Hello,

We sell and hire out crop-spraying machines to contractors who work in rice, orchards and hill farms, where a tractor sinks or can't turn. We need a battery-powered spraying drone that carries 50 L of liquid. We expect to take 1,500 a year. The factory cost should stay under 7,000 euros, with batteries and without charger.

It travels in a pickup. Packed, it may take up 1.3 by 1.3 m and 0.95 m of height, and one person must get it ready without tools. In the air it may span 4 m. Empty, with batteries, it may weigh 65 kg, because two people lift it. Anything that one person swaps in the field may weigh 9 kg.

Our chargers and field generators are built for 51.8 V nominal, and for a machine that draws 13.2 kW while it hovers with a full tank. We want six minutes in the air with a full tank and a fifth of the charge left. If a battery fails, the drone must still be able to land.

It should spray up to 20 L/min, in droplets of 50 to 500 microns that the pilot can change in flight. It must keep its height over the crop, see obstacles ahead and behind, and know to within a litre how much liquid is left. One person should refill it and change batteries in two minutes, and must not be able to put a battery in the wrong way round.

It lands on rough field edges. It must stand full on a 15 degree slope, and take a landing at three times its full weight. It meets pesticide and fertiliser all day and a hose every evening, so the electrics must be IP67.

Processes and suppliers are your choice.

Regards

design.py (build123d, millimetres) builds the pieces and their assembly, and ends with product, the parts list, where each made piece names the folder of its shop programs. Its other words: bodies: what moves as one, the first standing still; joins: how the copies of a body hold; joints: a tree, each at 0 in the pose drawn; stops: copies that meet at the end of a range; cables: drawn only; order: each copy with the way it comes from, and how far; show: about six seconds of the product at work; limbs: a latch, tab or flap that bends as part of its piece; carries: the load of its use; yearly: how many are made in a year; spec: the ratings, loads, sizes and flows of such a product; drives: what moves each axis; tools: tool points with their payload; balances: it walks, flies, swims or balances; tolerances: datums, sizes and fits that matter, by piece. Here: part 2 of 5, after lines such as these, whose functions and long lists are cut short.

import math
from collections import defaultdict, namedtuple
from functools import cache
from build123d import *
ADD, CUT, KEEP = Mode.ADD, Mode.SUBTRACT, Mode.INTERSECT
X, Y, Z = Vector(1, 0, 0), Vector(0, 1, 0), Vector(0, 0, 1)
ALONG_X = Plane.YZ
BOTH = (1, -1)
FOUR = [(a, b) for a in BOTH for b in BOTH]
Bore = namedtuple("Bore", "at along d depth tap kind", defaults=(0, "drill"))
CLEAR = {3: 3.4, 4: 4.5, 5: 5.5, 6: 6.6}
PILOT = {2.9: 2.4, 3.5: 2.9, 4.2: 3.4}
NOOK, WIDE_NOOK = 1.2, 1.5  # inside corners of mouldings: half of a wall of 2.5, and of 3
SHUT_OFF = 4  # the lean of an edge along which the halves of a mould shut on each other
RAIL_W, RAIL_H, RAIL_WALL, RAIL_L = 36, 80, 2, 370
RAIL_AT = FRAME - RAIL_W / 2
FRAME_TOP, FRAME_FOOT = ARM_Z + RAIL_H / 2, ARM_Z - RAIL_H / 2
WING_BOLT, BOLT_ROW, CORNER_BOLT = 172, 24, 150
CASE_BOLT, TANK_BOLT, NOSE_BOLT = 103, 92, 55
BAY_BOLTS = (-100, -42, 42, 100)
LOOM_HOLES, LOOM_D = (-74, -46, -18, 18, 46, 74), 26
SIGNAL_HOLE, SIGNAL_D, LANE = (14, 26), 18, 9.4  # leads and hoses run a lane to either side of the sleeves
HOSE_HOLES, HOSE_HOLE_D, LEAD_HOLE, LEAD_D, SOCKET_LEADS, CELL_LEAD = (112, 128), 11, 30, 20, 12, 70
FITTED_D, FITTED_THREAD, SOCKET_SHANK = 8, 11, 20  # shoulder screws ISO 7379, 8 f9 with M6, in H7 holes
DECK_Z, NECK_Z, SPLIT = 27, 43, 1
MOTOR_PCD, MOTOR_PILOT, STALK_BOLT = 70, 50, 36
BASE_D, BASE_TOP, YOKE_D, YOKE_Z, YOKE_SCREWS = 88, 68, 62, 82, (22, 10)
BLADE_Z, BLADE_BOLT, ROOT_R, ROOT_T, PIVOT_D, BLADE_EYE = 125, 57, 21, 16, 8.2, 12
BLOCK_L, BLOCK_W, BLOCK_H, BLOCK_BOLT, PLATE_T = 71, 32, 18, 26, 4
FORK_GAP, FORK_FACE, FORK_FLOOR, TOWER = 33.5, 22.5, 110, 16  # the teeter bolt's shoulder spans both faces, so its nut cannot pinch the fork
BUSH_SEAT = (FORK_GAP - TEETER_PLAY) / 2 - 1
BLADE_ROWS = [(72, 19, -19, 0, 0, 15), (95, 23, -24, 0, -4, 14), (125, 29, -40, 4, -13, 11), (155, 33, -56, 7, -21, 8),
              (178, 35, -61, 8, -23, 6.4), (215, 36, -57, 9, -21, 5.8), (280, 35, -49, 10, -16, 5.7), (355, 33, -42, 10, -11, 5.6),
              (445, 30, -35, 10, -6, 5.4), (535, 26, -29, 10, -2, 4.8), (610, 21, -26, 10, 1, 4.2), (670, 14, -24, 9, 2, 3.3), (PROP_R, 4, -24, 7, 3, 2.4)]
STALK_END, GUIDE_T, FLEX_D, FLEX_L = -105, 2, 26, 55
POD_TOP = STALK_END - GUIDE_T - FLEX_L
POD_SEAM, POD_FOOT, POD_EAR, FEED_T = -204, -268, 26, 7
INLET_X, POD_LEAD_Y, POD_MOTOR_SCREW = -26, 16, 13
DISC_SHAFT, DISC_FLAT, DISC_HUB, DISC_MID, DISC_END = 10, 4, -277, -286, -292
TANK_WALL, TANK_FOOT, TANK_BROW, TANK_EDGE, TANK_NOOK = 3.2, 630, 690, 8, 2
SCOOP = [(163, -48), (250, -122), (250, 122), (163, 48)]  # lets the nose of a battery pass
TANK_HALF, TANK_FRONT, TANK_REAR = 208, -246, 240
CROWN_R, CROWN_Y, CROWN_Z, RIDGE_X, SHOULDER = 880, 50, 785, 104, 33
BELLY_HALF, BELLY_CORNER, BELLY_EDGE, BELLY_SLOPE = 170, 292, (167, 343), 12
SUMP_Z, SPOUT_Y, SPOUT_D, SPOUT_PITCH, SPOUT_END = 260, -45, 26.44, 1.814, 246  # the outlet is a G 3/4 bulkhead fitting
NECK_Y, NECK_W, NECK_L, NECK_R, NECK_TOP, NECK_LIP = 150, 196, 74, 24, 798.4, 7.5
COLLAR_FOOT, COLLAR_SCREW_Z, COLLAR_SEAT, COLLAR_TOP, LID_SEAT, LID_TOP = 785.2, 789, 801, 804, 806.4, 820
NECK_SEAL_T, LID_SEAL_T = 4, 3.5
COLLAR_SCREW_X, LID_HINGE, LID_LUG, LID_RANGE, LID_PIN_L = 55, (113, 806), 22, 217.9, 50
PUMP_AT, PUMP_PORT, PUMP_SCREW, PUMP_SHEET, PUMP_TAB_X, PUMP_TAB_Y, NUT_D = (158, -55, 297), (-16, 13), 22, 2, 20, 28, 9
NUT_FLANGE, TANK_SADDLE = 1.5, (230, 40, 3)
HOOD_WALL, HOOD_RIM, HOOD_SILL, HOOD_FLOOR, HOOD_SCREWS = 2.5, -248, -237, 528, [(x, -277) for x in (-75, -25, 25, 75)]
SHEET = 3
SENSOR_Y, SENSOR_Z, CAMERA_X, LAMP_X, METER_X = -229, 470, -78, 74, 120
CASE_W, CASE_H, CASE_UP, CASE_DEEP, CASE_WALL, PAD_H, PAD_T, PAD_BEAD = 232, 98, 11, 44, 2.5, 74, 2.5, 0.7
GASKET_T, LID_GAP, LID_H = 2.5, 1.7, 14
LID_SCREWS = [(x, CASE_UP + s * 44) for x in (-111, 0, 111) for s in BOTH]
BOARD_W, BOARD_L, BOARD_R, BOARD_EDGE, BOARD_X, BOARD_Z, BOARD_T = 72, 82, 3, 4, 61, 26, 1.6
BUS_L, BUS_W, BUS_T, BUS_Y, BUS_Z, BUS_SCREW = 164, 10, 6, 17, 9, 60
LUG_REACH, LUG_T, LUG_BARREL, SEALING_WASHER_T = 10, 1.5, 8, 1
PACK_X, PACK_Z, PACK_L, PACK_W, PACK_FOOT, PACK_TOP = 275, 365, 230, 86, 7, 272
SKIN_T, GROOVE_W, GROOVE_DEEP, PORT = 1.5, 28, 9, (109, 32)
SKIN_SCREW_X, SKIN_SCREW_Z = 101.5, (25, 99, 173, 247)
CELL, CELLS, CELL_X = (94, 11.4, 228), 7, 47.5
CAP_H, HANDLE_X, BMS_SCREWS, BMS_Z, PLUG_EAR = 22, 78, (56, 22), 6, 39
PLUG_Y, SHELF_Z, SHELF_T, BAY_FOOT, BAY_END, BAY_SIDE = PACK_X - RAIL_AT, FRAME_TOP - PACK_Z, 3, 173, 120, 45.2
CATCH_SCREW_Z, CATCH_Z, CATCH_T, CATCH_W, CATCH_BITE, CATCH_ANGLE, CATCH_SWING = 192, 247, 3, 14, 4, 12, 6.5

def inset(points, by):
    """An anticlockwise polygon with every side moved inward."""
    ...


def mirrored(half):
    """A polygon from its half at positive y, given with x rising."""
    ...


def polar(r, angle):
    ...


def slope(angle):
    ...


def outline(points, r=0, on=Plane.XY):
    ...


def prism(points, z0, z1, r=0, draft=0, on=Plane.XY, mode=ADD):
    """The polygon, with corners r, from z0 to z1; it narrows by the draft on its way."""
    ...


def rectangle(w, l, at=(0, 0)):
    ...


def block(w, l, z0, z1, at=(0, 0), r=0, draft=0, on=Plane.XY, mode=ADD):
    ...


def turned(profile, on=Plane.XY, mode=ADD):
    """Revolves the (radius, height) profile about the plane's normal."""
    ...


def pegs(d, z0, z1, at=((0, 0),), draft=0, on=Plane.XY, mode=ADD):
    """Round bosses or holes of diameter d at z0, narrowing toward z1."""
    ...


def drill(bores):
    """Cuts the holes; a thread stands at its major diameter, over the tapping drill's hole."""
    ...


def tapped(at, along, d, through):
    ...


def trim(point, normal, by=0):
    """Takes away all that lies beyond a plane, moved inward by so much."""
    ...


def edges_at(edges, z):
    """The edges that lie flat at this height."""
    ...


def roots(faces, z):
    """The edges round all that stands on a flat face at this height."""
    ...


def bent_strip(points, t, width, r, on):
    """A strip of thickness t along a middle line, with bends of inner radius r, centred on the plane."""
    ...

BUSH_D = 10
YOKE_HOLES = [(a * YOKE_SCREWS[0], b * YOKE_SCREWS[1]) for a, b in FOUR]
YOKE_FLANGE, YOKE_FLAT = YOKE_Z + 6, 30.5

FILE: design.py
YOKE_BORES = ([Bore((0, s * (FORK_FACE + 3), BLADE_Z), -Y * s, 16, 3, kind="face") for s in BOTH] + [Bore((0, FORK_FACE, BLADE_Z), -Y, FITTED_D, 2 * FORK_FACE + 2, kind="ream")])


def prop_yoke_casting():
    with BuildSketch(Plane.XZ) as ear:
        with Locations((0, BLADE_Z)):
            Circle(11)
        Polygon((-TOWER - 0.8, YOKE_Z), (TOWER + 0.8, YOKE_Z), (TOWER, FORK_FLOOR), (10.4, BLADE_Z + 3.5), (-10.4, BLADE_Z + 3.5), (-TOWER, FORK_FLOOR), align=None)
    with BuildPart() as piece:
        extrude(ear.sketch, 25, both=True)
        for s in BOTH:
            trim((0, s * 24.8, YOKE_Z), (0, s, slope(1.3)))
        pegs(YOKE_D, YOKE_Z, YOKE_FLANGE, draft=2)
        for s in BOTH:
            trim((s * YOKE_FLAT, 0, YOKE_Z), (s, 0, slope(1)))
        block(60, FORK_GAP - 0.6, BLADE_Z + 12, FORK_FLOOR + 0.4, draft=1, mode=CUT)
        block(25, 38, YOKE_Z, FORK_FLOOR - 4.5, r=5, draft=2, mode=CUT)
        pegs(5.9, YOKE_FLANGE, YOKE_Z, YOKE_HOLES, draft=2, mode=CUT)
    return piece.part


def make_prop_yoke():
    with BuildPart() as piece:
        add(prop_yoke_casting())
        block(60, FORK_GAP, FORK_FLOOR, BLADE_Z + 12, mode=CUT)
        drill(YOKE_BORES)
    return piece.part


BLOCK_BORES = ([Bore((0, s * BLOCK_W / 2, 0), -Y * s, 16, BLOCK_W / 2 - BUSH_SEAT, kind="face") for s in BOTH]
               + [Bore((0, BLOCK_W / 2, 0), -Y, BUSH_D, BLOCK_W + 2, kind="ream")] + [Bore((s * BLOCK_BOLT, 0, BLOCK_H / 2), -Z, CLEAR[5], BLOCK_H + 1) for s in BOTH])


def make_teeter_block():
    with BuildPart() as piece:
        Box(BLOCK_L, BLOCK_W, BLOCK_H)
        drill(BLOCK_BORES)
    return piece.part


def make_clamp_plate():
    with BuildPart() as piece:
        with BuildSketch() as plan:
            Polygon(*mirrored([(-BLADE_BOLT, ROOT_R), (-42, ROOT_R), (-24, BLOCK_W / 2 - 0.5), (24, BLOCK_W / 2 - 0.5), (42, ROOT_R), (BLADE_BOLT, ROOT_R)]), align=None)
            with Locations((BLADE_BOLT, 0), (-BLADE_BOLT, 0)):
                Circle(ROOT_R)
                Circle(PIVOT_D / 2 + 0.05, mode=CUT)
            with Locations((BLOCK_BOLT, 0), (-BLOCK_BOLT, 0)):
                Circle(CLEAR[5] / 2, mode=CUT)
            SlotOverall(30, 12, mode=CUT)
            with Locations(*[(a * 41, b * 10) for a, b in FOUR]):
                SlotOverall(14, 6, mode=CUT)
        extrude(amount=PLATE_T)
    return piece.part


# share of the chord from the leading edge, share of the thickness
AEROFOIL = [(0.04, 0.55), (0.14, 0.88), (0.32, 1), (0.55, 0.87), (0.8, 0.52)]
BLADE_EDGE = 1


def over_chord(r):
    """The share of the thickness that lies above the chord; the blade's face is nearly flat."""
    return min(0.5 + (r - BLADE_ROWS[0][0]) / 300, 0.95)


def blade_section(r, lead, trail, high, low, thick):
    nose, tail = Vector(r - BLADE_BOLT, lead, high), Vector(r - BLADE_BOLT, trail, low)
    upper = [nose + (tail - nose) * s + Z * ((thick - BLADE_EDGE) * t * over_chord(r)) for s, t in AEROFOIL]
    lower = [nose + (tail - nose) * s - Z * ((thick - BLADE_EDGE) * t * (1 - over_chord(r))) for s, t in AEROFOIL]
    land = Z * (BLADE_EDGE / 2)
    back = Edge.make_spline([nose + land, *(p + land for p in upper), tail + land])
    face = Edge.make_spline([tail - land, *(p - land for p in lower[::-1]), nose - land])
    return Face(Wire([back, Edge.make_line(tail + land, tail - land), face, Edge.make_line(nose - land, nose + land)]))


# Grooves core out the underside of the shank between unbroken ribs: share of the chord, share of the thickness, last row
SHANK_GROOVES = [(0.11, 0.8, 4), (0.23, 0.96, 4), (0.35, 0.99, 4), (0.475, 0.93, 4), (0.6, 0.82, 4), (0.73, 0.63, 3), (0.86, 0.42, 1)]
GROOVE_SKIN, GROOVE_WIDTHS = 2.4, (1.7, 2.1, 3.6, 5.6, 6.2)


def shank_groove(share, fullness, last):
    sections = []
    for k, (r, lead, trail, high, low, thick) in enumerate(BLADE_ROWS[:last + 1]):
        x, y, half = r - BLADE_BOLT + 3 * (k == 0), lead + (trail - lead) * share, GROOVE_WIDTHS[k] / 2
        floor = high + (low - high) * share + fullness * thick * over_chord(r) - GROOVE_SKIN
        lean = 0.3 * ((k == last) - (k == 0))
        corners = [(x, y - half, floor), (x, y + half, floor), (x + lean, y + half + 0.3, floor - 18), (x + lean, y - half - 0.3, floor - 18)]
        sections.append(Wire.make_polygon(corners))
    return Solid.make_loft(sections, ruled=True)


def blade_root():
    with BuildPart() as root:
        pegs(2 * ROOT_R, 0, ROOT_T / 2, draft=1)
        loft([outline([(0, -ROOT_R), (20, -ROOT_R), (32, -17), (32, 17), (20, ROOT_R), (0, ROOT_R)]),
              outline([(0, 0.15 - ROOT_R), (19, 0.15 - ROOT_R), (24, -12), (24, 12), (19, ROOT_R - 0.15), (0, ROOT_R - 0.15)], 0, Plane.XY.offset(ROOT_T / 2))], ruled=True)
        mirror(about=Plane.XY)
    return root.part


@cache
def make_blade_ccw():
    """Its origin is the fold bolt; a bronze bush spreads its pull of 4.6 kN in the eye."""
    half = ROOT_T / 2
    with BuildPart() as piece:
        loft([blade_section(*row) for row in BLADE_ROWS])
        add(blade_root())
        for s, k in ((s, k) for s in BOTH for k in range(8)):
            prism([(9, -2.2), (17, -5.6), (17, 5.6), (9, 2.2)], s * half, s * 1.5, r=1, draft=1, on=Plane.XY.rotated((0, 0, 45 * k)), mode=CUT)
        for a, b in FOUR:
            prism([(x, b * y) for x, y in ((8.5, 18.6), (16, 11.6), (18.3, 11.6), (18.3, 18.6))][::b], a * half, a * 1.5, r=0.6, draft=1, mode=CUT)
        block(5, 9, half, 4.4, at=(22, -12.5), r=1.5, draft=1, mode=CUT)
        add([shank_groove(*groove) for groove in SHANK_GROOVES], mode=CUT)
        pegs(BLADE_EYE, -half, half, mode=CUT)
    return piece.part


def make_blade_cw():
    with BuildPart() as piece:
        add(make_blade_ccw())
        mirror(about=Plane.XZ, mode=Mode.REPLACE)
    return piece.part


# ======== Atomizer; heights are those on the arm
STALK_FLANGE, STALK_FLANGE_X, STALK_FLOOR = SPLIT - 4, 22, STALK_END + 4
POD_EARS = [polar(POD_EAR, 45 + 90 * k) for k in range(4)]
POD_SCREWS = [(0, s * POD_MOTOR_SCREW) for s in BOTH]
POD_FLANGE, POD_FLOOR, FEED_FOOT = POD_SEAM + 3, POD_FOOT + 3, POD_FOOT - FEED_T


def make_atomizer_stalk():
    with BuildPart() as piece:
        prism(mirrored([(-STALK_FLANGE_X, 18), (-8, 44), (8, 44), (STALK_FLANGE_X, 18)]), SPLIT, STALK_FLANGE, r=5, draft=2)
        block(40, 40, STALK_FLANGE, STALK_END, r=12, draft=2)
        fillet(roots(piece.faces(), STALK_FLANGE), WIDE_NOOK)
        block(34, 34, SPLIT, STALK_FLOOR, r=9, draft=1.95, mode=CUT)
        fillet(edges_at(piece.edges(), STALK_FLOOR), WIDE_NOOK)
        pegs(CLEAR[6], STALK_END, STALK_FLOOR, mode=CUT)
        pegs(CLEAR[5], STALK_FLANGE, SPLIT, [(0, s * STALK_BOLT) for s in BOTH], mode=CUT)
    return piece.part


GUIDE_HOLES = ((INLET_X, 0), (-19, 13))


def make_hose_guide():
    with BuildPart() as piece:
        prism([(-34, -7), (-10, -15), (15, -15), (15, 15), (-24, 20), (-34, 7)], 0, GUIDE_T, r=6)
        for d, at in ((CLEAR[6], (0, 0)), (9, GUIDE_HOLES[0]), (5, GUIDE_HOLES[1])):
            pegs(d, 0, GUIDE_T, [at], mode=CUT)
    return piece.part


def pod_ears(z0, z1):
    for k in range(4):
        block(14, 8.5, z0, z1, at=(POD_EAR - 2.7, 0), r=4, draft=1.5, on=Plane.XY.rotated((0, 0, 45 + 90 * k)))


def make_atomizer_cap():
    with BuildPart() as piece:
        turned([(0, POD_TOP), (19.5, POD_TOP), (21, POD_TOP - 2), (22, POD_SEAM), (0, POD_SEAM)])
        pod_ears(POD_SEAM, POD_FLANGE)
        pegs(39.4, POD_SEAM, POD_TOP - 3.5, draft=1.2, mode=CUT)
        fillet(edges_at(piece.edges(), POD_TOP - 3.5), NOOK)
        for d, at in ((CLEAR[6], [(0, 0)]), (4.2, [polar(POD_LEAD_Y, 150)]), (CLEAR[3], POD_EARS)):
            pegs(d, POD_SEAM, POD_TOP, at, mode=CUT)
    return piece.part


POD_BORES = [tapped((*p, POD_SEAM), -Z, 3, 11) for p in POD_EARS] + [Bore((*p, POD_FOOT), Z, CLEAR[3], 4) for p in POD_SCREWS]


def atomizer_body_casting():
    """The motor is bedded in it in thermal compound: in the downwash it sheds 40 W at 50 K."""
    with BuildPart() as piece:
        turned([(0, POD_SEAM + 2), (19.4, POD_SEAM + 2), (19.55, POD_SEAM), (22, POD_SEAM), (20.6, POD_FOOT), (0, POD_FOOT)])
        pod_ears(POD_SEAM, POD_SEAM - 10)
        pegs(37.2, POD_SEAM + 2, POD_FLOOR, draft=0.8, mode=CUT)
        pegs(DISC_SHAFT + 1.4, POD_FLOOR, POD_FOOT, draft=3, mode=CUT)
    return piece.part


def make_atomizer_body():
    with BuildPart() as piece:
        add(atomizer_body_casting())
        drill(POD_BORES)
    return piece.part


SEAL_D, SEAL_T = 17, 4  # a rotary lip seal 10 x 17 x 4
NIPPLE_TOP, FEED_BORE, JET_ANGLE, JET_L, JET_Z = POD_FOOT + 16, 4, 25, 4.5, FEED_FOOT + 2
BARB_Z = NIPPLE_TOP - 5
JET_WAY = Vector(math.cos(math.radians(JET_ANGLE)), 0, -math.sin(math.radians(JET_ANGLE)))
FEED_BORES = [Bore(Vector(INLET_X, 0, JET_Z) + JET_WAY * JET_L, -JET_WAY, FEED_BORE, JET_L)]


def feed_plate_moulding():
    """Holds the lip seal, and aims the liquid at the hub of the upper disc."""
    with BuildPart() as spout:
        block(11, 7.6, POD_FOOT - 3, FEED_FOOT - 4, at=(INLET_X + 1.8, 0), r=2, draft=2)
        trim(FEED_BORES[0].at, JET_WAY)
    with BuildPart() as piece:
        pegs(43, POD_FOOT, POD_FOOT - 3, draft=2)
        block(20, 13, POD_FOOT, POD_FOOT - 3, at=(INLET_X + 3.5, 0), r=6, draft=2)
        pegs(SEAL_D + 4, POD_FOOT - 3, FEED_FOOT, draft=2)
        pegs(6.6, POD_FOOT, NIPPLE_TOP, [(INLET_X, 0)], draft=0.7)
        pegs(7.2, BARB_Z, NIPPLE_TOP - 1, [(INLET_X, 0)], draft=7)
        add(spout.part)
        pegs(SEAL_D, POD_FOOT, POD_FOOT - SEAL_T, mode=CUT)
        pegs(FEED_BORE + 0.6, NIPPLE_TOP, JET_Z - 1.5, [(INLET_X, 0)], draft=0.6, mode=CUT)
        pegs(DISC_SHAFT + 1, FEED_FOOT, POD_FOOT, mode=CUT)
        pegs(CLEAR[3], FEED_FOOT, POD_FOOT, POD_SCREWS, mode=CUT)
        pegs(6.2, FEED_FOOT, POD_FOOT - 3, POD_SCREWS, mode=CUT)
    return piece.part


def make_feed_plate():
    with BuildPart() as piece:
        add(feed_plate_moulding())
        drill(FEED_BORES)
    return piece.part


def flatted_bore(mouth):
    """Fits the flatted shaft where the two discs meet, and opens toward its mouth."""
    play = 0.03 + abs(mouth - DISC_MID) * slope(0.6)
    with BuildPart() as bore:
        pegs(DISC_SHAFT + 2 * play, mouth, DISC_MID, draft=0.6)
        trim((DISC_FLAT + play, 0, mouth), (1, 0, math.copysign(slope(0.6), DISC_MID - mouth)))
    return bore.part


def make_upper_disc():
    with BuildPart() as piece:
        turned([(0, DISC_HUB), (7.2, DISC_HUB), (7.5, DISC_MID + 2), (31.9, DISC_MID + 2), (32, DISC_MID), (0, DISC_MID)])
        for k in range(24):
            block(17, 1.4, DISC_MID + 1.5, DISC_MID + 4.5, at=(22.5, 0), draft=3, on=Plane.XY.rotated((0, 0, 15 * k)))
        add(flatted_bore(DISC_HUB), mode=CUT)
    return piece.part


RING_TOP = DISC_MID - 1


def make_lower_disc():
    """Its teeth shatter the sheet of liquid; its spokes are fan blades that blow the mist down."""
    with BuildPart() as piece:
        turned([(0, DISC_MID), (8, DISC_MID), (8, RING_TOP), (27, RING_TOP), (26.9, RING_TOP - 2), (7.6, RING_TOP - 2), (7.4, DISC_END), (0, DISC_END)])
        turned([(38, RING_TOP), (44, RING_TOP), (43.8, RING_TOP - 3), (38.2, RING_TOP - 3)])
        for k in range(6):
            prism([(-5, RING_TOP), (-4.9, RING_TOP - 1), (4.8, RING_TOP - 2.9), (5, RING_TOP)], 25, 39.5, on=ALONG_X.rotated((0, 0, 60 * k)))
        pegs(2.6, RING_TOP, RING_TOP + 8, [polar(41, 10 * k) for k in range(36)], draft=2)
        add(flatted_bore(DISC_END), mode=CUT)
    return piece.part


# ======== Tank, filler and hood, in the aircraft's own coordinates
def facet(a, b, c):
    """A point and the outward normal of the plane through three corners on the right-hand side."""
    normal = (Vector(b) - Vector(a)).cross(Vector(c) - Vector(a)).normalized()
    return Vector(a), normal * math.copysign(1, normal.X)


def trim_both_sides(point, normal, by):
    point, normal = Vector(point), Vector(normal)
    for s in BOTH:
        trim((s * point.X, point.Y, point.Z), (s * normal.X, normal.Y, normal.Z), by)


def tank_top(wall):
    """The faceted crown that stands above the frame, less a wall."""
    with BuildPart() as top:
        block(2 * (TANK_HALF - wall), 560, TANK_FOOT + wall, 800)
        pegs(2 * (CROWN_R - wall), -300, 300, [(CROWN_Y, CROWN_Z - CROWN_R)], on=ALONG_X, mode=KEEP)
        for s in BOTH:
            up = Vector(s * math.sin(math.radians(SHOULDER)), 0, math.cos(math.radians(SHOULDER)))
            pegs(2 * (CROWN_R - wall), -600, 600, on=Plane(Vector(s * RIDGE_X, CROWN_Y, CROWN_Z) - up * CROWN_R, x_dir=Y, z_dir=up.cross(Y)), mode=KEEP)
        trim_both_sides((110, TANK_FRONT, 0), (0.68, -0.735, 0), wall)
        trim_both_sides((196, -166, 0), (0.987, -0.158, 0), wall)
        trim_both_sides((TANK_HALF, 130, TANK_FOOT), (0.77, 0.64, 0.08), wall)
        trim_both_sides((RIDGE_X + 40, 170, 738), (0.55, 0.42, 0.72), wall)
        for y, normal in ((TANK_FRONT, (0, -1, 0.07)), (TANK_FRONT, (0, -1, -0.42)), (TANK_REAR, (0, 1, 0.5)), (TANK_REAR, (0, 1, -0.3))):
            trim((0, y, TANK_BROW), normal, wall)
        fillet(top.edges(), TANK_EDGE - wall)
        for s in BOTH:
            plan = [(s * x, s * y) for x, y in inset(SCOOP, -wall)]
            prism(plan, 780, TANK_FOOT - 2, r=12 + wall, draft=7, mode=CUT)
            fillet(top.edges(Select.NEW), TANK_EDGE - 2 - wall)
    return top.part


def tank_belly(wall):
    """What hangs through the frame: the belly with its shoulders over the pumps, and the sump."""
    chin = Vector(0, -1, -0.66)
    with BuildPart() as belly:
        block(2 * (BELLY_HALF - wall), 2 * (BELLY_HALF - wall), 300, TANK_FOOT + 30)
        for s in BOTH:
            trim_both_sides((BELLY_CORNER, 0, 0), (1, s, 0), wall)
            trim((0, s * BELLY_HALF, 398), (0, -s * chin.Y, chin.Z), wall)
        trim_both_sides((BELLY_EDGE[0], 0, BELLY_EDGE[1]), (slope(BELLY_SLOPE), 0, -1), wall)
        fillet(belly.edges(), TANK_EDGE - wall)
    with BuildPart() as sump:
        block(200, 340, SUMP_Z + wall, 380)
        trim_both_sides((48, 0, SUMP_Z), (1, 0, -0.4), wall)
        trim((0, -76, SUMP_Z), chin, wall)
        trim((0, 10, SUMP_Z), (0, 1, -1.2), wall)
        fillet(sump.edges(), TANK_EDGE - wall)
    return [belly.part, sump.part]


def tank_body(wall=0):
    """The tank's outside as it leaves the mould, with its neck shut; or, with a wall, the room in it."""
    with BuildPart() as body:
        add(tank_belly(wall))
        add(tank_top(wall))
        fillet(body.edges(Select.NEW), TANK_NOOK + wall)
        block(NECK_W - 2 * wall, NECK_L - 2 * wall, 720, NECK_TOP - wall, at=(0, NECK_Y), r=NECK_R - wall)
        fillet(body.edges(Select.NEW), TANK_NOOK + wall)
        fillet(body.faces().sort_by(Axis.Z)[-1].edges(), 6 - wall)
    return body.part


def shoulder_plane(side):
    """On the flanges of the nuts over a pump, at the outer face of its bracket: x up the slope, z into the tank."""
    x = PUMP_AT[0] + PUMP_SHEET
    up = Vector(side * math.cos(math.radians(BELLY_SLOPE)), 0, math.sin(math.radians(BELLY_SLOPE)))
    z = BELLY_EDGE[1] - (BELLY_EDGE[0] - x) * slope(BELLY_SLOPE) - NUT_FLANGE / abs(up.X)
    return Plane((side * x, PUMP_AT[1], z), x_dir=up, z_dir=up.cross(Y) * side)


TANK_SEATS = [Plane((a * TANK_BOLT, b * RAIL_AT, TANK_FOOT)) for a, b in FOUR]
PUMP_SEATS = [Plane(shoulder_plane(s).location * Pos(-PUMP_TAB_X, b * PUMP_TAB_Y, NUT_FLANGE)) for s in BOTH for b in BOTH]
TANK_BORES = ([Bore(p.origin, p.z_dir, NUT_D, TANK_WALL + 2) for p in TANK_SEATS + PUMP_SEATS] + [Bore((0, SPOUT_Y, SUMP_Z), Z, 27, TANK_WALL + 2, kind="face")]
              + [Bore((a * COLLAR_SCREW_X, NECK_Y + b * NECK_L / 2, COLLAR_SCREW_Z), -Y * b, CLEAR[3], TANK_WALL + 2) for a, b in FOUR])


def make_tank():
    with BuildPart() as piece:
        add(tank_body())
        add(tank_body(TANK_WALL), mode=CUT)
        block(NECK_W - 2 * NECK_LIP, NECK_L - 2 * NECK_LIP, NECK_TOP, NECK_TOP - 5, at=(0, NECK_Y), r=NECK_R - NECK_LIP, mode=CUT)
        drill(TANK_BORES)
    return piece.part


def make_tank_saddle():
    """Spreads the load of two load cells along the tank's ledge; its origin lies between them"""
    length, width, t = TANK_SADDLE
    with BuildPart() as piece:
        block(length, width, 0, t, at=(0, 11 - width / 2), r=6)
        pegs(NUT_D, 0, t, [(s * TANK_BOLT, 0) for s in BOTH], mode=CUT)
    return piece.part


# The filler's pieces have their origin on the neck's axis, at floor level.
def filler(grow, z0, z1, draft=0, mode=ADD):
    block(NECK_W + 2 * grow, NECK_L + 2 * grow, z0, z1, r=NECK_R + grow, draft=draft, mode=mode)


HINGE_PIN_D, HINGE_LUG_T, KNUCKLE_W = 4, 4, 2 * LID_LUG - 1
LATCH_X, LATCH_W, LATCH_ROOT, LID_LIP = -(NECK_W / 2 + 12), 20, COLLAR_FOOT + 2.5, LID_SEAT + 2.5
HOOK_REACH, HOOK_RAMP, HOOK_ANGLE, LATCH_LEDGE, LATCH_SWING = 2.5, 3.3, 10, 10, 8
BASKET_RIM, BASKET_FOOT = COLLAR_TOP + 1.5, COLLAR_TOP - 45
COLLAR_BORES = ([Bore((a * COLLAR_SCREW_X, b * (NECK_L / 2 + 3), COLLAR_SCREW_Z), -Y * b, CLEAR[3], 4) for a, b in FOUR]
                + [Bore((LID_HINGE[0], s * (LID_LUG + HINGE_LUG_T), LID_HINGE[1]), -Y * s, HINGE_PIN_D - 0.1, HINGE_LUG_T + 1) for s in BOTH])


def hook(reach, gap=0):
    """A point of the face on which latch and lid bear, so far in from the latch's arm; it is undercut, so the seal's push draws the latch in."""
    return LATCH_X + reach, LID_LIP + (HOOK_RAMP - reach) * slope(HOOK_ANGLE) + gap


def latch_sides():
    for s in BOTH:
        trim((0, s * LATCH_W / 2, LATCH_ROOT), (0, s, slope(SHUT_OFF)))


def lid_latch():
    """It springs over the lid when a hand presses that onto its seal, with about 30 N; a thumb on its ledge frees the lid."""
    back = LATCH_X - 2.6
    with BuildPart() as latch:
        prism([(back, LATCH_ROOT), (LATCH_X - 0.2, LATCH_ROOT), hook(0, 0.03), hook(HOOK_REACH, 0.03), hook(HOOK_REACH - 0.1, 0.9),
               (LATCH_X - 0.3, LID_LIP + 6.5), (LATCH_X - 0.5, LID_TOP - 2), (LATCH_X - 1.9, LID_TOP - 2), (back + 0.2, COLLAR_SEAT + 2.4),
               (back - LATCH_LEDGE + 0.1, COLLAR_SEAT + 2), (back - LATCH_LEDGE, COLLAR_SEAT), (back - 0.15, COLLAR_SEAT)], -LATCH_W / 2, LATCH_W / 2, on=Plane.XZ)
        latch_sides()
    return latch.part


def filler_collar_moulding():
    x, z = LID_HINGE
    with BuildPart() as piece:
        filler(3.1, COLLAR_TOP, COLLAR_FOOT, draft=0.7)
        filler(6, COLLAR_SEAT, COLLAR_TOP, draft=1)
        for s in BOTH:
            y = s * (LID_LUG + HINGE_LUG_T / 2)
            block(10, HINGE_LUG_T, COLLAR_SEAT, z + 5, at=(x, y), r=1, draft=1)
            for height in (COLLAR_TOP - 1, COLLAR_FOOT + 7):
                block(15, HINGE_LUG_T, COLLAR_SEAT, height, at=(x - 7.5, y), r=1, draft=1)
            block(16, 2.8, COLLAR_SEAT, COLLAR_FOOT, at=(LATCH_X + 4, s * (LATCH_W / 2 + 3)), draft=1)
        block(2.4, LATCH_W + 6, COLLAR_FOOT, LATCH_ROOT, at=(LATCH_X - 1.4, 0))
        add(lid_latch())
        filler(-2, COLLAR_TOP, BASKET_RIM)
        filler(-4, COLLAR_TOP, BASKET_RIM, mode=CUT)
        filler(0.25, COLLAR_FOOT, COLLAR_SEAT, draft=0.7, mode=CUT)
        filler(-8, COLLAR_SEAT, COLLAR_TOP, draft=1, mode=CUT)
    return piece.part


def make_filler_collar():
    with BuildPart() as piece:
        add(filler_collar_moulding())
        drill(COLLAR_BORES)
    return piece.part


def make_filler_basket():
    """A slotted strainer that hangs in the collar; the fin in its middle is its grip"""
    with BuildPart() as piece:
        filler(-4.4, COLLAR_TOP, BASKET_RIM, draft=1)
        filler(-8.4, COLLAR_TOP, BASKET_FOOT, draft=3)
        filler(-10, BASKET_RIM, BASKET_FOOT + 1.8, draft=3, mode=CUT)
        with BuildSketch(Plane.XY.offset(BASKET_FOOT)) as slots:
            with GridLocations(5, 21, 29, 2):
                Rectangle(1.5, 18)
        extrude(slots.sketch, 2, mode=CUT)
        block(50, 2.2, BASKET_FOOT + 1, BASKET_RIM - 2, draft=0.55)
    return piece.part


def filler_seal(outer, inner, t):
    with BuildPart() as piece:
        filler(outer, 0, t)
        filler(inner, 0, t, mode=CUT)
    return piece.part


def make_neck_seal():
    return filler_seal(0, -NECK_LIP, NECK_SEAL_T)


def make_lid_seal():
    """Stretched round the collar's upstand."""
    return filler_seal(5, -2.4, LID_SEAL_T)


NUT_STRIP = (2 * COLLAR_SCREW_X + 12, 5.5, 4)  # as wide as a nut, so that it clears the round under the lip
NECK_ROUGH = 0.1  # the inside of the neck forms freely: a strip lies on its high spots
NUT_STRIP_BORES = [tapped((s * COLLAR_SCREW_X, 0, 0), Z, 3, NUT_STRIP[2] + 1) for s in BOTH]


def make_nut_strip():
    """Takes the collar's screws inside the neck"""
    with BuildPart() as piece:
        block(*NUT_STRIP[:2], 0, NUT_STRIP[2], r=2)
        drill(NUT_STRIP_BORES)
    return piece.part


LID_VENT, VENT_D, LID_WALL = -60, 8, 2.5  # a breather lets in 20 L of air a minute as the tank drains
LID_BORES = [Bore((LID_HINGE[0], KNUCKLE_W / 2, LID_HINGE[1]), -Y, HINGE_PIN_D + 0.3, KNUCKLE_W + 1)]


def filler_lid_moulding():
    """It swings right over and rests on the tank's shoulder."""
    x = LID_HINGE[0]
    with BuildPart() as piece:
        filler(7, LID_SEAT, LID_LIP, draft=1)
        loft([outline(rectangle(NECK_W + 2 * g, NECK_L + 2 * g), NECK_R + g, Plane.XY.offset(h)) for g, h in ((5, LID_LIP), (4, LID_TOP - 4), (-1, LID_TOP))], ruled=True)
        loft([outline(rectangle(NECK_W + 2 * g, NECK_L + 2 * g), NECK_R + g, Plane.XY.offset(h)) for g, h in ((1.5, LID_SEAT), (1.2, LID_TOP - 5), (-2, LID_TOP - LID_WALL))], ruled=True, mode=CUT)
        block(x - NECK_W / 2 - 8.5, KNUCKLE_W, LID_SEAT, LID_LIP, at=((x + NECK_W / 2 - 0.5) / 2, 0))
        for y in (2.5 - KNUCKLE_W / 2, 0, KNUCKLE_W / 2 - 2.5):
            block(x - NECK_W / 2 - 4, 5, LID_SEAT, LID_LIP + 1, at=((x + NECK_W / 2 + 4) / 2, y))
            pegs(8, y - 2.5, y + 2.5, [LID_HINGE], on=Plane.XZ)
        prism([(LATCH_X + 0.3, LID_SEAT), (LATCH_X + 8, LID_SEAT), (LATCH_X + 8, LID_LIP), hook(HOOK_RAMP), hook(0.35)], -LATCH_W / 2, LATCH_W / 2, on=Plane.XZ)
        pegs(VENT_D, LID_TOP - LID_WALL, LID_TOP, [(LID_VENT, 0)], mode=CUT)
    return piece.part


def make_filler_lid():
    with BuildPart() as piece:
        add(filler_lid_moulding())
        drill(LID_BORES)
    return piece.part


HOOD_PAD = FRAME_FOOT - SHEET


def hood_body(wall):
    with BuildPart() as body:
        block(420, 240, 500, 740, at=(0, -270))
        trim((0, -247, 692), (0, -0.51, 0.86), wall)
        trim((0, -292, HOOD_FLOOR), (0, -0.845, -0.535), wall)
        fillet(body.edges().filter_by(Axis.X).sort_by(Axis.Y)[0], 26 - wall)
        trim((0, -292, HOOD_FLOOR), (0, -slope(0.6), -1), wall)
        trim_both_sides(*facet((110, -247, 692), (119, -350, 630), (192, -190, 640)), wall)
        trim_both_sides(*facet((168, -232, 598), (152, -232, 540), (119, -350, 627)), wall)
        trim_both_sides(*facet((156, -232, 552), (128, -232, 526), (113, -292, 528)), wall)
        fillet([e for e in body.edges() if e.center().Y < -150.1 and sum(e in f.edges() and f.geom_type == GeomType.CYLINDER for f in body.faces()) == 0 or abs(e.center().X) > 1 and e.center().Y < -150.1], 7 - wall)
    return body.part


def behind_hood():
    """The room that tank and arm sockets take, behind the hood's rim, and the finger notch in the rim's middle."""
    notch = [(-58, HOOD_RIM), (-48, HOOD_RIM - 11), (48, HOOD_RIM - 11), (58, HOOD_RIM)]
    with BuildPart() as room:
        prism([(-110, HOOD_RIM), *notch, (110, HOOD_RIM), (260, -109), (260, 0), (-260, 0), (-260, -109)], HOOD_PAD, 760)
        prism([(HOOD_SILL, 470), (-100, 470), (-100, 660), (HOOD_SILL, 622)], -260, 260, on=ALONG_X)
    return room.part


HOOD_BORES = [Bore((*p, HOOD_FLOOR - 1), Z, CLEAR[3], 6) for p in HOOD_SCREWS]


def hood_moulding():
    with BuildPart() as room:
        add(hood_body(HOOD_WALL))
        for x, _ in HOOD_SCREWS:
            block(12, 8, 300, 255, at=(x, HOOD_PAD - 3.85), draft=0.6, on=Plane.XZ, mode=CUT)
    with BuildPart() as piece:
        add(hood_body(0))
        add([room.part, behind_hood()], mode=CUT)
    return piece.part


def make_hood():
    with BuildPart() as piece:
        add(hood_moulding())
        drill(HOOD_BORES)
    return piece.part


# ======== Sheet brackets
NOSE_PLATE_BORES = [tapped((*p, 0), Z, 3, SHEET + 1) for p in HOOD_SCREWS]
METER_SCREWS = [(s * METER_X, -RAIL_AT - 24) for s in BOTH]


def nose_plate_blank():
    with BuildPart() as piece:
        prism([(-90, -285), (90, -285), (90, -243), (137, -234), (137, -188), (-137, -188), (-137, -234), (-90, -243)], 0, SHEET, r=4)
        for d, x in ((CLEAR[5], NOSE_BOLT), (11, TANK_BOLT), (LEAD_D, LEAD_HOLE)):
            pegs(d, 0, SHEET, [(s * x, -RAIL_AT) for s in BOTH], mode=CUT)
        pegs(HOSE_HOLE_D, 0, SHEET, [(s * x, -RAIL_AT - LANE) for s in BOTH for x in HOSE_HOLES], mode=CUT)
        pegs(CLEAR[4], 0, SHEET, METER_SCREWS, mode=CUT)
    return piece.part


def make_nose_plate():
    with BuildPart() as piece:
        add(nose_plate_blank())
        drill(NOSE_PLATE_BORES)
    return piece.part


SENSOR_TOP = FRAME_FOOT - SHEET
SENSOR_SCREWS = [(x + s * half, SENSOR_Z) for x, half in ((0, 32), (CAMERA_X, 9), (LAMP_X, 8)) for s in BOTH]
SENSOR_LEGS, SENSOR_BAR, SENSOR_FLANGE, SENSOR_WINDOW = 19, (184, 20), (2 * NOSE_BOLT + 20, -190, 29), (10, 34, 29)
SENSOR_HOLES = ((CLEAR[5], NOSE_BOLT), (LEAD_D, LEAD_HOLE))

SENSOR_LINE = [(SENSOR_FLANGE[1], SENSOR_TOP - SHEET / 2), (SENSOR_Y + SHEET / 2, SENSOR_TOP - SHEET / 2), (SENSOR_Y + SHEET / 2, SENSOR_Z)]


def make_sensor_bracket():
    """A flange under the cross member, two legs, and the bar for radar, camera and lamp."""
    front = Plane.XZ.offset(-SENSOR_Y - SHEET)
    with BuildPart() as piece:
        bent_strip(SENSOR_LINE, SHEET, 2 * SENSOR_LEGS, SHEET, ALONG_X)
        block(SENSOR_FLANGE[0], SENSOR_FLANGE[2], SENSOR_TOP - SHEET, SENSOR_TOP, at=(0, SENSOR_FLANGE[1] - SENSOR_FLANGE[2] / 2), r=3)
        block(*SENSOR_BAR, 0, SHEET, at=(0, SENSOR_Z), r=3, on=front)
        block(*SENSOR_WINDOW[:2], 0, SHEET, at=(0, SENSOR_Z + SENSOR_WINDOW[2]), r=3, on=front, mode=CUT)
        pegs(CLEAR[4], 0, SHEET, SENSOR_SCREWS, on=front, mode=CUT)
        for d, x in SENSOR_HOLES:
            pegs(d, SENSOR_TOP - SHEET, SENSOR_TOP, [(s * x, -RAIL_AT) for s in BOTH], mode=CUT)
    return piece.part


PUMP_BRACKET_W, PUMP_BRACKET_H, PUMP_BRACKET_TAB = 80, 76, 32
PUMP_DROP = shoulder_plane(1).origin.Z - PUMP_AT[2]


def pump_bracket_line():
    t, along = PUMP_SHEET, Vector(polar(1, BELLY_SLOPE))
    tip = along * -PUMP_BRACKET_TAB + Vector(along.Y, -along.X) * (t / 2)
    return [(-t / 2, -PUMP_BRACKET_H), (-t / 2, -t / 2 * (slope(BELLY_SLOPE) + 1 / along.X)), (tip.X, tip.Y)]


def make_pump_bracket():
    """Its origin is the outer corner of its bend; the tab lies on the tank's slope."""
    t = PUMP_SHEET
    with BuildPart() as piece:
        bent_strip(pump_bracket_line(), t, PUMP_BRACKET_W, t, Plane.XZ)
        pegs(CLEAR[4], -t, 0, [(s * PUMP_SCREW, -PUMP_DROP) for s in BOTH], on=ALONG_X, mode=CUT)
        pegs(CLEAR[5], -t, 0, [(-PUMP_TAB_X, s * PUMP_TAB_Y) for s in BOTH], on=Plane.XY.rotated((0, -BELLY_SLOPE, 0)), mode=CUT)
    return piece.part


# ======== Electronics. A case's back lies on z = 0, and its origin on the cross member's axis.
CASE_HOLES = [(a * CASE_BOLT, b * BOLT_ROW) for a, b in FOUR]
CASE_VENT = (-80, CASE_UP)
CASE_FOOT_D, LID_FOOT_D = 12, 6.6  # feet that the screws draw tight, so that the seals keep their thickness
BOARD_HOLES = [(a * (BOARD_W / 2 - BOARD_EDGE), b * (BOARD_L / 2 - BOARD_EDGE)) for a, b in FOUR]
BOARD_BOSSES = [(s * BOARD_X + x, CASE_UP + y) for s in BOTH for x, y in BOARD_HOLES]
BUS_BOSSES = [(a * BUS_SCREW, b * BUS_Y) for a, b in FOUR]
WIRE_HOLES = ((LOOM_D, [(x, 0) for x in LOOM_HOLES]), (SIGNAL_D, [(a * SIGNAL_HOLE[0], b * SIGNAL_HOLE[1]) for a, b in FOUR]))

LEAD_Y = BUS_Y - LUG_REACH  # of the power leads in their holes
INERTIAL_UNIT, INERTIAL_AT = (40, 22, 16), (-60, 40)

# The leads rise in the aisle between the boards, and every socket faces the lid. Their places, from the middle of each board:
NEAR, FAR = -29, -17.5
POWER_PLUGS = {"plus": (NEAR, -LEAD_Y - CASE_UP), "minus": (NEAR, LEAD_Y - CASE_UP), "battery": (NEAR, -28), "front arm": (NEAR, 5), "rear arm": (NEAR, 12.5),
               "link": (NEAR + 1, 28), "trunk": (-10, 19)}
FLIGHT_PLUGS = {**{name: (-x, y) for name, (x, y) in POWER_PLUGS.items()}, "trunk": (-FAR, 19), "rear radar": (-FAR, 10), "inertial unit": (-FAR - 2, 28)}
PAYLOAD_PLUGS = {"link": (NEAR, 29.5), "camera": (FAR, 29.5), "load cell 2": (NEAR, 22), "load cell 1": (FAR, 22), "load cell 4": (NEAR, 14.5), "load cell 3": (FAR, 14.5),
                 "terrain radar": (NEAR, 7), "front radar": (FAR, 7), "left meter": (NEAR, -0.5), "right meter": (FAR, -0.5), "lamp": (FAR, -7.5),
                 "left pump": (NEAR, -16), "right pump": (FAR + 1, -16), "trunk": (-10, -34.5)}
RECEIVER_PLUGS = {"link": (-NEAR, 29.5), "trunk": (-FAR, -34), **{f"antenna {k + 1}": (-NEAR, 12 - 9 * k) for k in range(4)}}


def case_plan(grow, z0, z1, draft=0, mode=ADD):
    block(CASE_W + 2 * grow, CASE_H + 2 * grow, z0, z1, at=(0, CASE_UP), r=6 + grow, draft=draft, mode=mode)


def make_electronics_case():
    with BuildPart() as piece:
        case_plan(0, CASE_DEEP, 0, draft=1)
        case_plan(-CASE_WALL, CASE_DEEP, CASE_WALL, draft=1, mode=CUT)
        fillet(edges_at(piece.edges(), CASE_WALL), NOOK)
        pegs(7.6, 1, CASE_DEEP, LID_SCREWS, draft=0.5)
        pegs(7, 1, BOARD_Z, BOARD_BOSSES, draft=1)
        pegs(8, 1, BUS_Z, BUS_BOSSES, draft=1)
        pegs(CASE_FOOT_D, 0, -PAD_T, CASE_HOLES, draft=1)
        for d, top, deep, at in ((3.5, CASE_DEEP, 12, LID_SCREWS), (2.9, BOARD_Z, 10, BOARD_BOSSES), (3.5, BUS_Z, 7.6, BUS_BOSSES)):
            pegs(PILOT[d] + 0.1, top, top - deep, at, draft=0.6, mode=CUT)
        pegs(4.6, 0, CASE_DEEP - 14.5, LID_SCREWS, draft=0.6, mode=CUT)
        pegs(3.6, 0, BOARD_Z - 12.5, BOARD_BOSSES, draft=0.6, mode=CUT)
        pegs(CLEAR[5] + 0.1, CASE_WALL, -PAD_T, CASE_HOLES, draft=0.6, mode=CUT)
        for d, at in WIRE_HOLES:
            pegs(d - 2, 0, CASE_WALL, at, mode=CUT)
    return piece.part


def make_case_lid():
    """Its dome stiffens it: between screws 111 apart the gasket bows it by less than 0.1. The vent lets the barometer read the air outside."""
    dome = [(x, CASE_UP + y) for x, y in mirrored([(-105, 45), (-10, 45), (-5, 38), (5, 38), (10, 45), (105, 45)])]
    with BuildPart() as piece:
        case_plan(0, 0, CASE_WALL, draft=1)
        prism(dome, CASE_WALL, LID_H, r=5, draft=8)
        fillet(roots(piece.faces(), CASE_WALL), NOOK)
        prism(inset(dome, 2.1), 0, LID_H - CASE_WALL, r=3, draft=8, mode=CUT)
        fillet(edges_at(piece.edges(), LID_H - CASE_WALL), NOOK)
        pegs(LID_FOOT_D, 0, -LID_GAP, LID_SCREWS, draft=1)
        pegs(3.9, CASE_WALL, -LID_GAP, LID_SCREWS, draft=0.6, mode=CUT)
        pegs(VENT_D + 0.05, LID_H, LID_H - CASE_WALL, [CASE_VENT], draft=0.55, mode=CUT)
    return piece.part


def make_case_gasket():
    window = [(-112, 32), (-101, 45), (-12, 45), (-4, 37), (4, 37), (12, 45), (101, 45), (112, 32)]
    with BuildPart() as piece:
        case_plan(2, 0, GASKET_T)
        prism([(x, CASE_UP + y) for x, y in mirrored(window)], 0, GASKET_T, r=3, mode=CUT)
        pegs(LID_FOOT_D + 0.4, 0, GASKET_T, LID_SCREWS, mode=CUT)
    return piece.part


def make_case_pad():
    """Its beads seal a case to its cross member, and its collars line the wires' holes. A split rubber insert in each collar seals and grips its leads"""
    top = PAD_T + PAD_BEAD
    with BuildPart() as piece:
        block(CASE_W - 4, PAD_H, 0, PAD_T, r=6)
        block(186, PAD_H - 0.4, PAD_T, top, r=6)
        block(182, PAD_H - 4.4, PAD_T, top, r=4, mode=CUT)
        pegs(CASE_FOOT_D + 4, PAD_T, top, CASE_HOLES)
        pegs(CASE_FOOT_D + 0.2, 0, top, CASE_HOLES, mode=CUT)
        for d, at in WIRE_HOLES:
            pegs(d - 0.1, 0, -RAIL_WALL - 0.5, at, draft=1)
            pegs(d - 2, -RAIL_WALL - 0.5, PAD_T, at, mode=CUT)
    return piece.part


BUS_BORES = [tapped((x, 0, BUS_T / 2), -Z, 5, BUS_T + 1) for x in (0, *LOOM_HOLES)] + [Bore((s * BUS_SCREW, 0, BUS_T / 2), -Z, 3.8, BUS_T + 1) for s in BOTH]


def make_bus_bar():
    """The lugs of the power leads are screwed to it."""
    with BuildPart() as piece:
        Box(BUS_L, BUS_W, BUS_T)
        drill(BUS_BORES)
    return piece.part


def bare_board(w, l, holes):
    with BuildPart() as piece:
        block(w, l, 0, BOARD_T, r=BOARD_R)
        pegs(3.2, 0, BOARD_T, holes, mode=CUT)
    return piece.part


def make_flight_board():
    return bare_board(BOARD_W, BOARD_L, BOARD_HOLES)


def make_payload_board():
    return bare_board(BOARD_W, BOARD_L, BOARD_HOLES)


def make_power_board():
    with BuildPart() as piece:
        add(bare_board(BOARD_W, BOARD_L, BOARD_HOLES))
        pegs(3, 0, BOARD_T, [POWER_PLUGS["plus"], POWER_PLUGS["minus"]], mode=CUT)
    return piece.part


# ======== Battery and its bay
RAIL_Y = PACK_W / 2 - SKIN_T
PORTS = [(a * PORT[0], b * PORT[1]) for a, b in FOUR]
GROOVE_X, GROOVE_FLOOR = PACK_L / 2 - GROOVE_DEEP, 4.5
END_HALF = [(GROOVE_X - 0.8, 0), (GROOVE_X - 0.8, 1), (GROOVE_X, 2), (GROOVE_X, GROOVE_W / 2), (PACK_L / 2, GROOVE_W / 2), (PACK_L / 2, RAIL_Y), (97, RAIL_Y), (97, RAIL_Y - 4), (105, RAIL_Y - 4), (105, PORT[1] - 4),
            (PACK_L / 2 - 2, PORT[1] - 4), (PACK_L / 2 - 2, GROOVE_W / 2 + 2), (GROOVE_X - GROOVE_FLOOR, GROOVE_W / 2 + 2), (GROOVE_X - GROOVE_FLOOR, 0)]
END_SECTION = END_HALF[1:-1] + [(x, -y) for x, y in END_HALF[-2:0:-1]]
STRIKE_SCREW_Z = PACK_TOP - 9
END_BORES = ([tapped((SKIN_SCREW_X, s * RAIL_Y, z), -Y * s, 3, 5) for s in BOTH for z in SKIN_SCREW_Z] + [tapped((GROOVE_X, 0, STRIKE_SCREW_Z), -X, 3, GROOVE_FLOOR + 1)])


def end_section():
    with BuildSketch() as section:
        add(outline(END_SECTION, 0.6))
        with Locations(*[(PORT[0], s * PORT[1]) for s in BOTH]):
            Circle(PILOT[4.2] / 2, mode=CUT)
    return section.sketch


def make_battery_end():
    with BuildPart() as piece:
        extrude(Plane.XY.offset(PACK_FOOT) * end_section(), PACK_TOP - PACK_FOOT, dir=Z)
        drill(END_BORES)
    return piece.part


SKIN_HOLES = [(s * SKIN_SCREW_X, z) for s in BOTH for z in SKIN_SCREW_Z]
SKIN_SIZE, SKIN_MIDDLE, SKIN_R, SKIN_BREAK = (PACK_L - 2, PACK_TOP - PACK_FOOT), (0, (PACK_TOP + PACK_FOOT) / 2), 1, 0.3


def make_battery_side():
    """The edge of its outer face is broken, for the pack is carried by hand."""
    with BuildPart() as piece:
        block(*SKIN_SIZE, 0, SKIN_T, at=SKIN_MIDDLE, r=SKIN_R)
        chamfer(edges_at(piece.edges(), SKIN_T), SKIN_BREAK)
        pegs(CLEAR[3], 0, SKIN_T, SKIN_HOLES, mode=CUT)
    return piece.part


CELL_PAD_T, END_PAD_T = 2, 8


def make_cell_pad():
    with BuildPart() as piece:
        block(188, CELL[2] - 8, 0, CELL_PAD_T, r=4)
    return piece.part


def make_end_pad():
    with BuildPart() as piece:
        block(72, CELL[2] - 8, 0, END_PAD_T, r=4)
    return piece.part


# A key fills the outboard corner of each groove: a pack that is turned round stops on the bay's deeper guides.
KEY_X, KEY_Y = GROOVE_X + 4.5, -8
FOOT_END = [(PACK_L / 2, -PACK_W / 2), (PACK_L / 2, -GROOVE_W / 2), (KEY_X, -GROOVE_W / 2), (KEY_X, KEY_Y), (GROOVE_X, KEY_Y), (GROOVE_X, GROOVE_W / 2), (PACK_L / 2, GROOVE_W / 2), (PACK_L / 2, PACK_W / 2)]
FOOT_PLAN = FOOT_END + [(-x, y) for x, y in FOOT_END[::-1]]
FOOT_SEAT = PACK_FOOT - 2.5


def make_battery_foot():
    with BuildPart() as piece:
        prism(FOOT_PLAN, 0, PACK_FOOT, draft=1)
        prism(inset(FOOT_PLAN, 1.8), 0, FOOT_SEAT, draft=1, mode=CUT)
        for x in (-70, -25, 25, 70):
            block(1.6, PACK_W - 2, FOOT_SEAT, 0, at=(x, 0), draft=1)
        for s in BOTH:
            block(PACK_L - 2, 1.6, FOOT_SEAT, 0, at=(0, s * 22), draft=1)
        pegs(CLEAR[4], FOOT_SEAT, PACK_FOOT, PORTS, mode=CUT)
    return piece.part


# The cap's origin is the middle of its underside.
CAP_L, CAP_W, CAP_WALL, CAP_WELL, NOSE_W, NOSE_Y = 236, 97, 2.5, 3, 96, 86
CAP_SEAT_Z, BMS_HOLES = CAP_H + 5, [(a * BMS_SCREWS[0], b * BMS_SCREWS[1]) for a, b in FOUR]
PLUG_H, PLUG_SEAT, HANDLE_Y = 18, 9, -6


def cap_body(wall):
    """The cap's outside, or, with a wall, the room in it; every inside corner is rounded."""
    rows = ((CAP_L, CAP_W, 0), (CAP_L - 0.6, CAP_W - 0.6, 8 - wall * 0.4), (CAP_L - 40, CAP_W - 22, CAP_H - wall))
    plan = [(-NOSE_W / 2, NOSE_Y), (-NOSE_W / 2, 56), (-NOSE_W / 2 - 18, 26), (NOSE_W / 2 + 18, 26), (NOSE_W / 2, 56), (NOSE_W / 2, NOSE_Y)]
    steps = ((0, 0), (0.6, 17 - wall * 0.4), (6, CAP_H + 1 - wall))
    with BuildPart() as nose:
        loft([outline(inset(plan, by + wall), 6 - wall, Plane.XY.offset(z)) for by, z in steps], ruled=True)
        for _, z in steps[1:] if wall else ():
            fillet(edges_at(nose.edges(), z), NOOK)
    with BuildPart() as body:
        loft([outline(rectangle(l - 2 * wall, w - 2 * wall), 6 - wall, Plane.XY.offset(z)) for l, w, z in rows], ruled=True)
        for _, _, z in rows[1:] if wall else ():
            fillet(edges_at(body.edges(), z), NOOK)
        add(nose.part)
        for s in BOTH:
            block(38 - 2 * wall, 42 - 2 * wall, CAP_H - 9, CAP_SEAT_Z - wall, at=(s * HANDLE_X, HANDLE_Y), r=6, draft=18)
        fillet(edges_at(body.edges(), CAP_SEAT_Z - wall) if wall else roots(body.faces(), CAP_H), NOOK)
    return body.part


def make_battery_cap():
    with BuildPart() as room:
        add(cap_body(CAP_WALL))
        pegs(13.4, 22, 0, PORTS, draft=1, mode=CUT)
        for x, y in PORTS:
            block(8, 10, 22, 0, at=(x + math.copysign(5, x), y), draft=1, mode=CUT)
        pegs(7, CAP_H, BMS_Z + BOARD_T, BMS_HOLES, draft=1, mode=CUT)
        pegs(7, CAP_H + 1, PLUG_SEAT, [(s * PLUG_EAR, PLUG_Y) for s in BOTH], draft=1, mode=CUT)
    with BuildPart() as piece:
        add(cap_body(0))
        block(46, 14, CAP_H, CAP_H + 1.8, at=(0, 66), r=2, draft=20)
        for s in BOTH:
            block(2.4, 36, 7.5, 12.5, at=(s * (CAP_L / 2 - 2), 0), r=1, draft=4)
        add(room.part, mode=CUT)
        pegs(9.2, 24, CAP_WELL, PORTS, draft=1, mode=CUT)
        pegs(CLEAR[4], 0, CAP_WELL, PORTS, mode=CUT)
        pegs(CLEAR[4], CAP_H, CAP_SEAT_Z, [(s * HANDLE_X, HANDLE_Y) for s in BOTH], mode=CUT)
        pegs(PILOT[2.9] + 0.1, BMS_Z + BOARD_T, BMS_Z + 12, BMS_HOLES, draft=0.6, mode=CUT)
        pegs(PILOT[2.9] + 0.1, PLUG_SEAT, PLUG_SEAT + 10, [(s * PLUG_EAR, PLUG_Y) for s in BOTH], draft=0.6, mode=CUT)
        block(10, 3, CAP_H - 3, CAP_H, at=(0, 16), mode=CUT)
    return piece.part


HANDLE_W, HANDLE_T, HANDLE_RISE, HANDLE_END = 22, 4, 15, 8


def make_battery_handle():
    """An arched strap between two feet; its origin lies between their soles."""
    reach = HANDLE_X - 11
    with BuildPart() as piece:
        with BuildSketch(Plane.XZ) as arch:
            with BuildLine():
                lower = ThreePointArc((-reach, 1), (0, HANDLE_RISE), (reach, 1))
                upper = ThreePointArc((reach, 1 + HANDLE_T), (0, HANDLE_RISE + HANDLE_T), (-reach, 1 + HANDLE_T))
                Line(lower @ 1, upper @ 0)
                Line(upper @ 1, lower @ 0)
            make_face()
        extrude(arch.sketch, HANDLE_W / 2, both=True)
        for s in BOTH:
            block(26, HANDLE_W + 6, 0, HANDLE_END, at=(s * HANDLE_X, 0), r=3, draft=8)
            for a, b in FOUR:
                block(6, 8, 0, HANDLE_END - 3, at=(s * HANDLE_X + a * 7.2, b * 6.4), r=1, draft=3, mode=CUT)
        pegs(CLEAR[4] + 0.1, 0, HANDLE_END, [(s * HANDLE_X, 0) for s in BOTH], draft=0.6, mode=CUT)
    return piece.part


STRIKE_H, STRIKE_WINDOW = 36, 7


def strike_window():
    """Its sill is undercut, so that a pull on the pack draws the catch in."""
    sill = CATCH_Z - STRIKE_SCREW_Z
    with BuildPart() as window:
        plan = [outline(rectangle(CATCH_W + 2 + grow, STRIKE_WINDOW + drop + grow / 2, (0, sill + (STRIKE_WINDOW - drop + grow / 2) / 2)), 0, Plane.XY.offset(z))
                for z, drop, grow in ((0, GROOVE_DEEP * slope(CATCH_ANGLE), 0.4), (GROOVE_DEEP, 0, 0))]
        loft(plan, ruled=True)
    return window.part


def make_catch_strike():
    """Sits in the top of a battery's groove; its origin is its screw, z points out of the groove, y up."""
    low = PACK_TOP - STRIKE_H - STRIKE_SCREW_Z
    ramp = ((0, low, GROOVE_DEEP - 5.5), (0, -0.57, 0.82))
    with BuildPart() as room:
        block(24, 5.6, 0, GROOVE_DEEP - 2.5, at=(0, low + 4.6), draft=1)
        for s in BOTH:
            block(2, 15, 0, GROOVE_DEEP - 2.5, at=(s * 10.9, low + 14), draft=1)
        trim(*ramp, 2.2)
    with BuildPart() as piece:
        block(GROOVE_W - 0.4, STRIKE_H, 0, GROOVE_DEEP, at=(0, low + STRIKE_H / 2), r=1.5, draft=1)
        trim(*ramp)
        add([strike_window(), room.part], mode=CUT)
        block(23, 13.4, 0, GROOVE_DEEP - 2.5, at=(0, 0), r=1, draft=1, mode=CUT)
        pegs(9.6, GROOVE_DEEP - 2, 0, draft=1)
        pegs(CLEAR[3], 0, GROOVE_DEEP, mode=CUT)
        pegs(6.4, GROOVE_DEEP, 4, draft=1, mode=CUT)
    return piece.part


BAY_WALL, BAY_DRAFT, BAY_RIB, BAY_RIBS, BAY_MOUTH, SHELF_Y = 3.6, 0.55, 2.4, (16, 36), 1.6, PLUG_Y + RAIL_W / 2 - 2
GUIDE_TOP, GUIDE_W, GUIDE_Y = PACK_TOP - STRIKE_H - 1, 3.2, GROOVE_W / 2 - 2
CATCH_NOSE = 4.4
BAY_BORES = [Bore((s * (BAY_END + BAY_WALL), 0, CATCH_SCREW_Z), -X * s, CLEAR[3], BAY_WALL + 1) for s in BOTH]


def bay_guide(a, b):
    """A rib that runs in a battery's groove; its top is ramped and bevelled, and leads the foot in from all that the mouth allows."""
    tip, ramp = (GROOVE_X if b > 0 else KEY_X) + 0.5, Vector(-a, 0, 1).normalized()
    wall = BAY_END + (SHELF_Z - GUIDE_TOP) * slope(BAY_DRAFT)
    with BuildPart() as guide:
        block(2, GUIDE_W + 6, GUIDE_TOP, BAY_FOOT, at=(a * (wall + 1), b * GUIDE_Y), draft=BAY_DRAFT)
        block(BAY_END + 1.5 - tip, GUIDE_W, GUIDE_TOP, BAY_FOOT, at=(a * (BAY_END + 1.5 + tip) / 2, b * GUIDE_Y), draft=0.5)
        fillet([edge for edge in guide.edges() if edge.is_interior], WIDE_NOOK)
        trim((a * BAY_END, 0, GUIDE_TOP), ramp)
        trim((a * BAY_END, b * (GUIDE_Y - 0.6), GUIDE_TOP), ramp * 0.7 + Y * b * 0.7)
    return guide.part


def catch_window(side, reach=0):
    """The catch's nose passes the end wall here; the window's head takes the pull of the pack."""
    face = Plane((0, 0, CATCH_Z + CATCH_NOSE / 2 + 0.1), x_dir=Y, z_dir=X * side)
    with BuildPart() as window:
        block(CATCH_W + 0.8, CATCH_NOSE + 0.7, BAY_END + BAY_WALL + reach, BAY_END - 1, draft=0.6, on=face)
    return window.part


def bay_flange(l, w):
    """The flange and the shelf, blended into the walls; it is broken at both ends, where a catch lies on the wall."""
    with BuildPart() as flange:
        for z in (BAY_FOOT, PACK_TOP):
            block(l, w, SHELF_Z, z, r=6, draft=BAY_DRAFT)
        block(l + 6, w + 7, SHELF_Z, SHELF_Z + SHELF_T, r=9, draft=1)
        block(220, SHELF_Y - BAY_SIDE, SHELF_Z, SHELF_Z + SHELF_T, at=(0, (SHELF_Y + BAY_SIDE) / 2), r=5, draft=1)
        for z in (SHELF_Z, SHELF_Z + SHELF_T):
            fillet(roots(flange.faces(), z), WIDE_NOOK)
        block(l + 10, 2 * BAY_RIBS[0], BAY_FOOT, PACK_TOP, mode=CUT)
    return flange.part


def battery_bay_moulding():
    l, w = 2 * (BAY_END + BAY_WALL), 2 * (BAY_SIDE + BAY_WALL)
    inner, outer = BAY_RIBS
    with BuildPart() as piece:
        add(bay_flange(l, w))
        for z in (BAY_FOOT, PACK_TOP):
            block(l, w, SHELF_Z, z, r=6, draft=BAY_DRAFT)
            for x in range(-100, 101, 25):
                block(BAY_RIB, 6, SHELF_Z, z, at=(x, -w / 2), draft=0.5)
            for a, y in ((a, b * y) for a, b in FOUR for y in BAY_RIBS):
                block(6, BAY_RIB, SHELF_Z, z, at=(a * l / 2, y), draft=0.5)
        for a, b in FOUR:
            block(4, outer - inner, (BAY_FOOT + SHELF_Z) / 2, (BAY_FOOT + SHELF_Z) / 2 + 2, at=(a * l / 2, b * (inner + outer) / 2))
        for a, z in ((a, z) for a in BOTH for z in (BAY_FOOT, PACK_TOP - 2)):
            block(3, 2 * outer, z, z + 2, at=(a * (l / 2 + 0.3), 0))
        for x in (-100, -60, -20, 20, 60, 100):
            block(2.8, 8, SHELF_Z, BAY_FOOT, at=(x, PLUG_Y - RAIL_W / 2 - 4), draft=0.5)
        for z in (BAY_FOOT, PACK_TOP):
            block(2 * BAY_END, 2 * BAY_SIDE, SHELF_Z, z, r=2.4, draft=-BAY_DRAFT, mode=CUT)
        block(2 * (BAY_END + BAY_MOUTH), 2 * (BAY_SIDE + BAY_MOUTH), PACK_TOP, PACK_TOP - 6, r=2.4 + BAY_MOUTH, draft=16, mode=CUT)
        add([bay_guide(a, b) for a, b in FOUR])
        add([catch_window(s, 0.1) for s in BOTH], mode=CUT)
        pegs(CLEAR[5], SHELF_Z, SHELF_Z + SHELF_T, [(x, PLUG_Y) for x in BAY_BOLTS], mode=CUT)
        block(2 * SOCKET_LEADS + LEAD_D + 3, LEAD_D + 3, SHELF_Z, SHELF_Z + SHELF_T, at=(0, PLUG_Y), r=11, mode=CUT)
    return piece.part


def make_battery_bay():
    with BuildPart() as piece:
        add(battery_bay_moulding())
        drill(BAY_BORES)
    return piece.part


CATCH_SEAT = BAY_END + BAY_WALL - (SHELF_Z - CATCH_SCREW_Z) * slope(BAY_DRAFT)
CATCH_FOOT, CATCH_RISE, CATCH_REACH = 8, CATCH_Z - CATCH_SCREW_Z + 0.1, BAY_END + BAY_WALL - PACK_L / 2
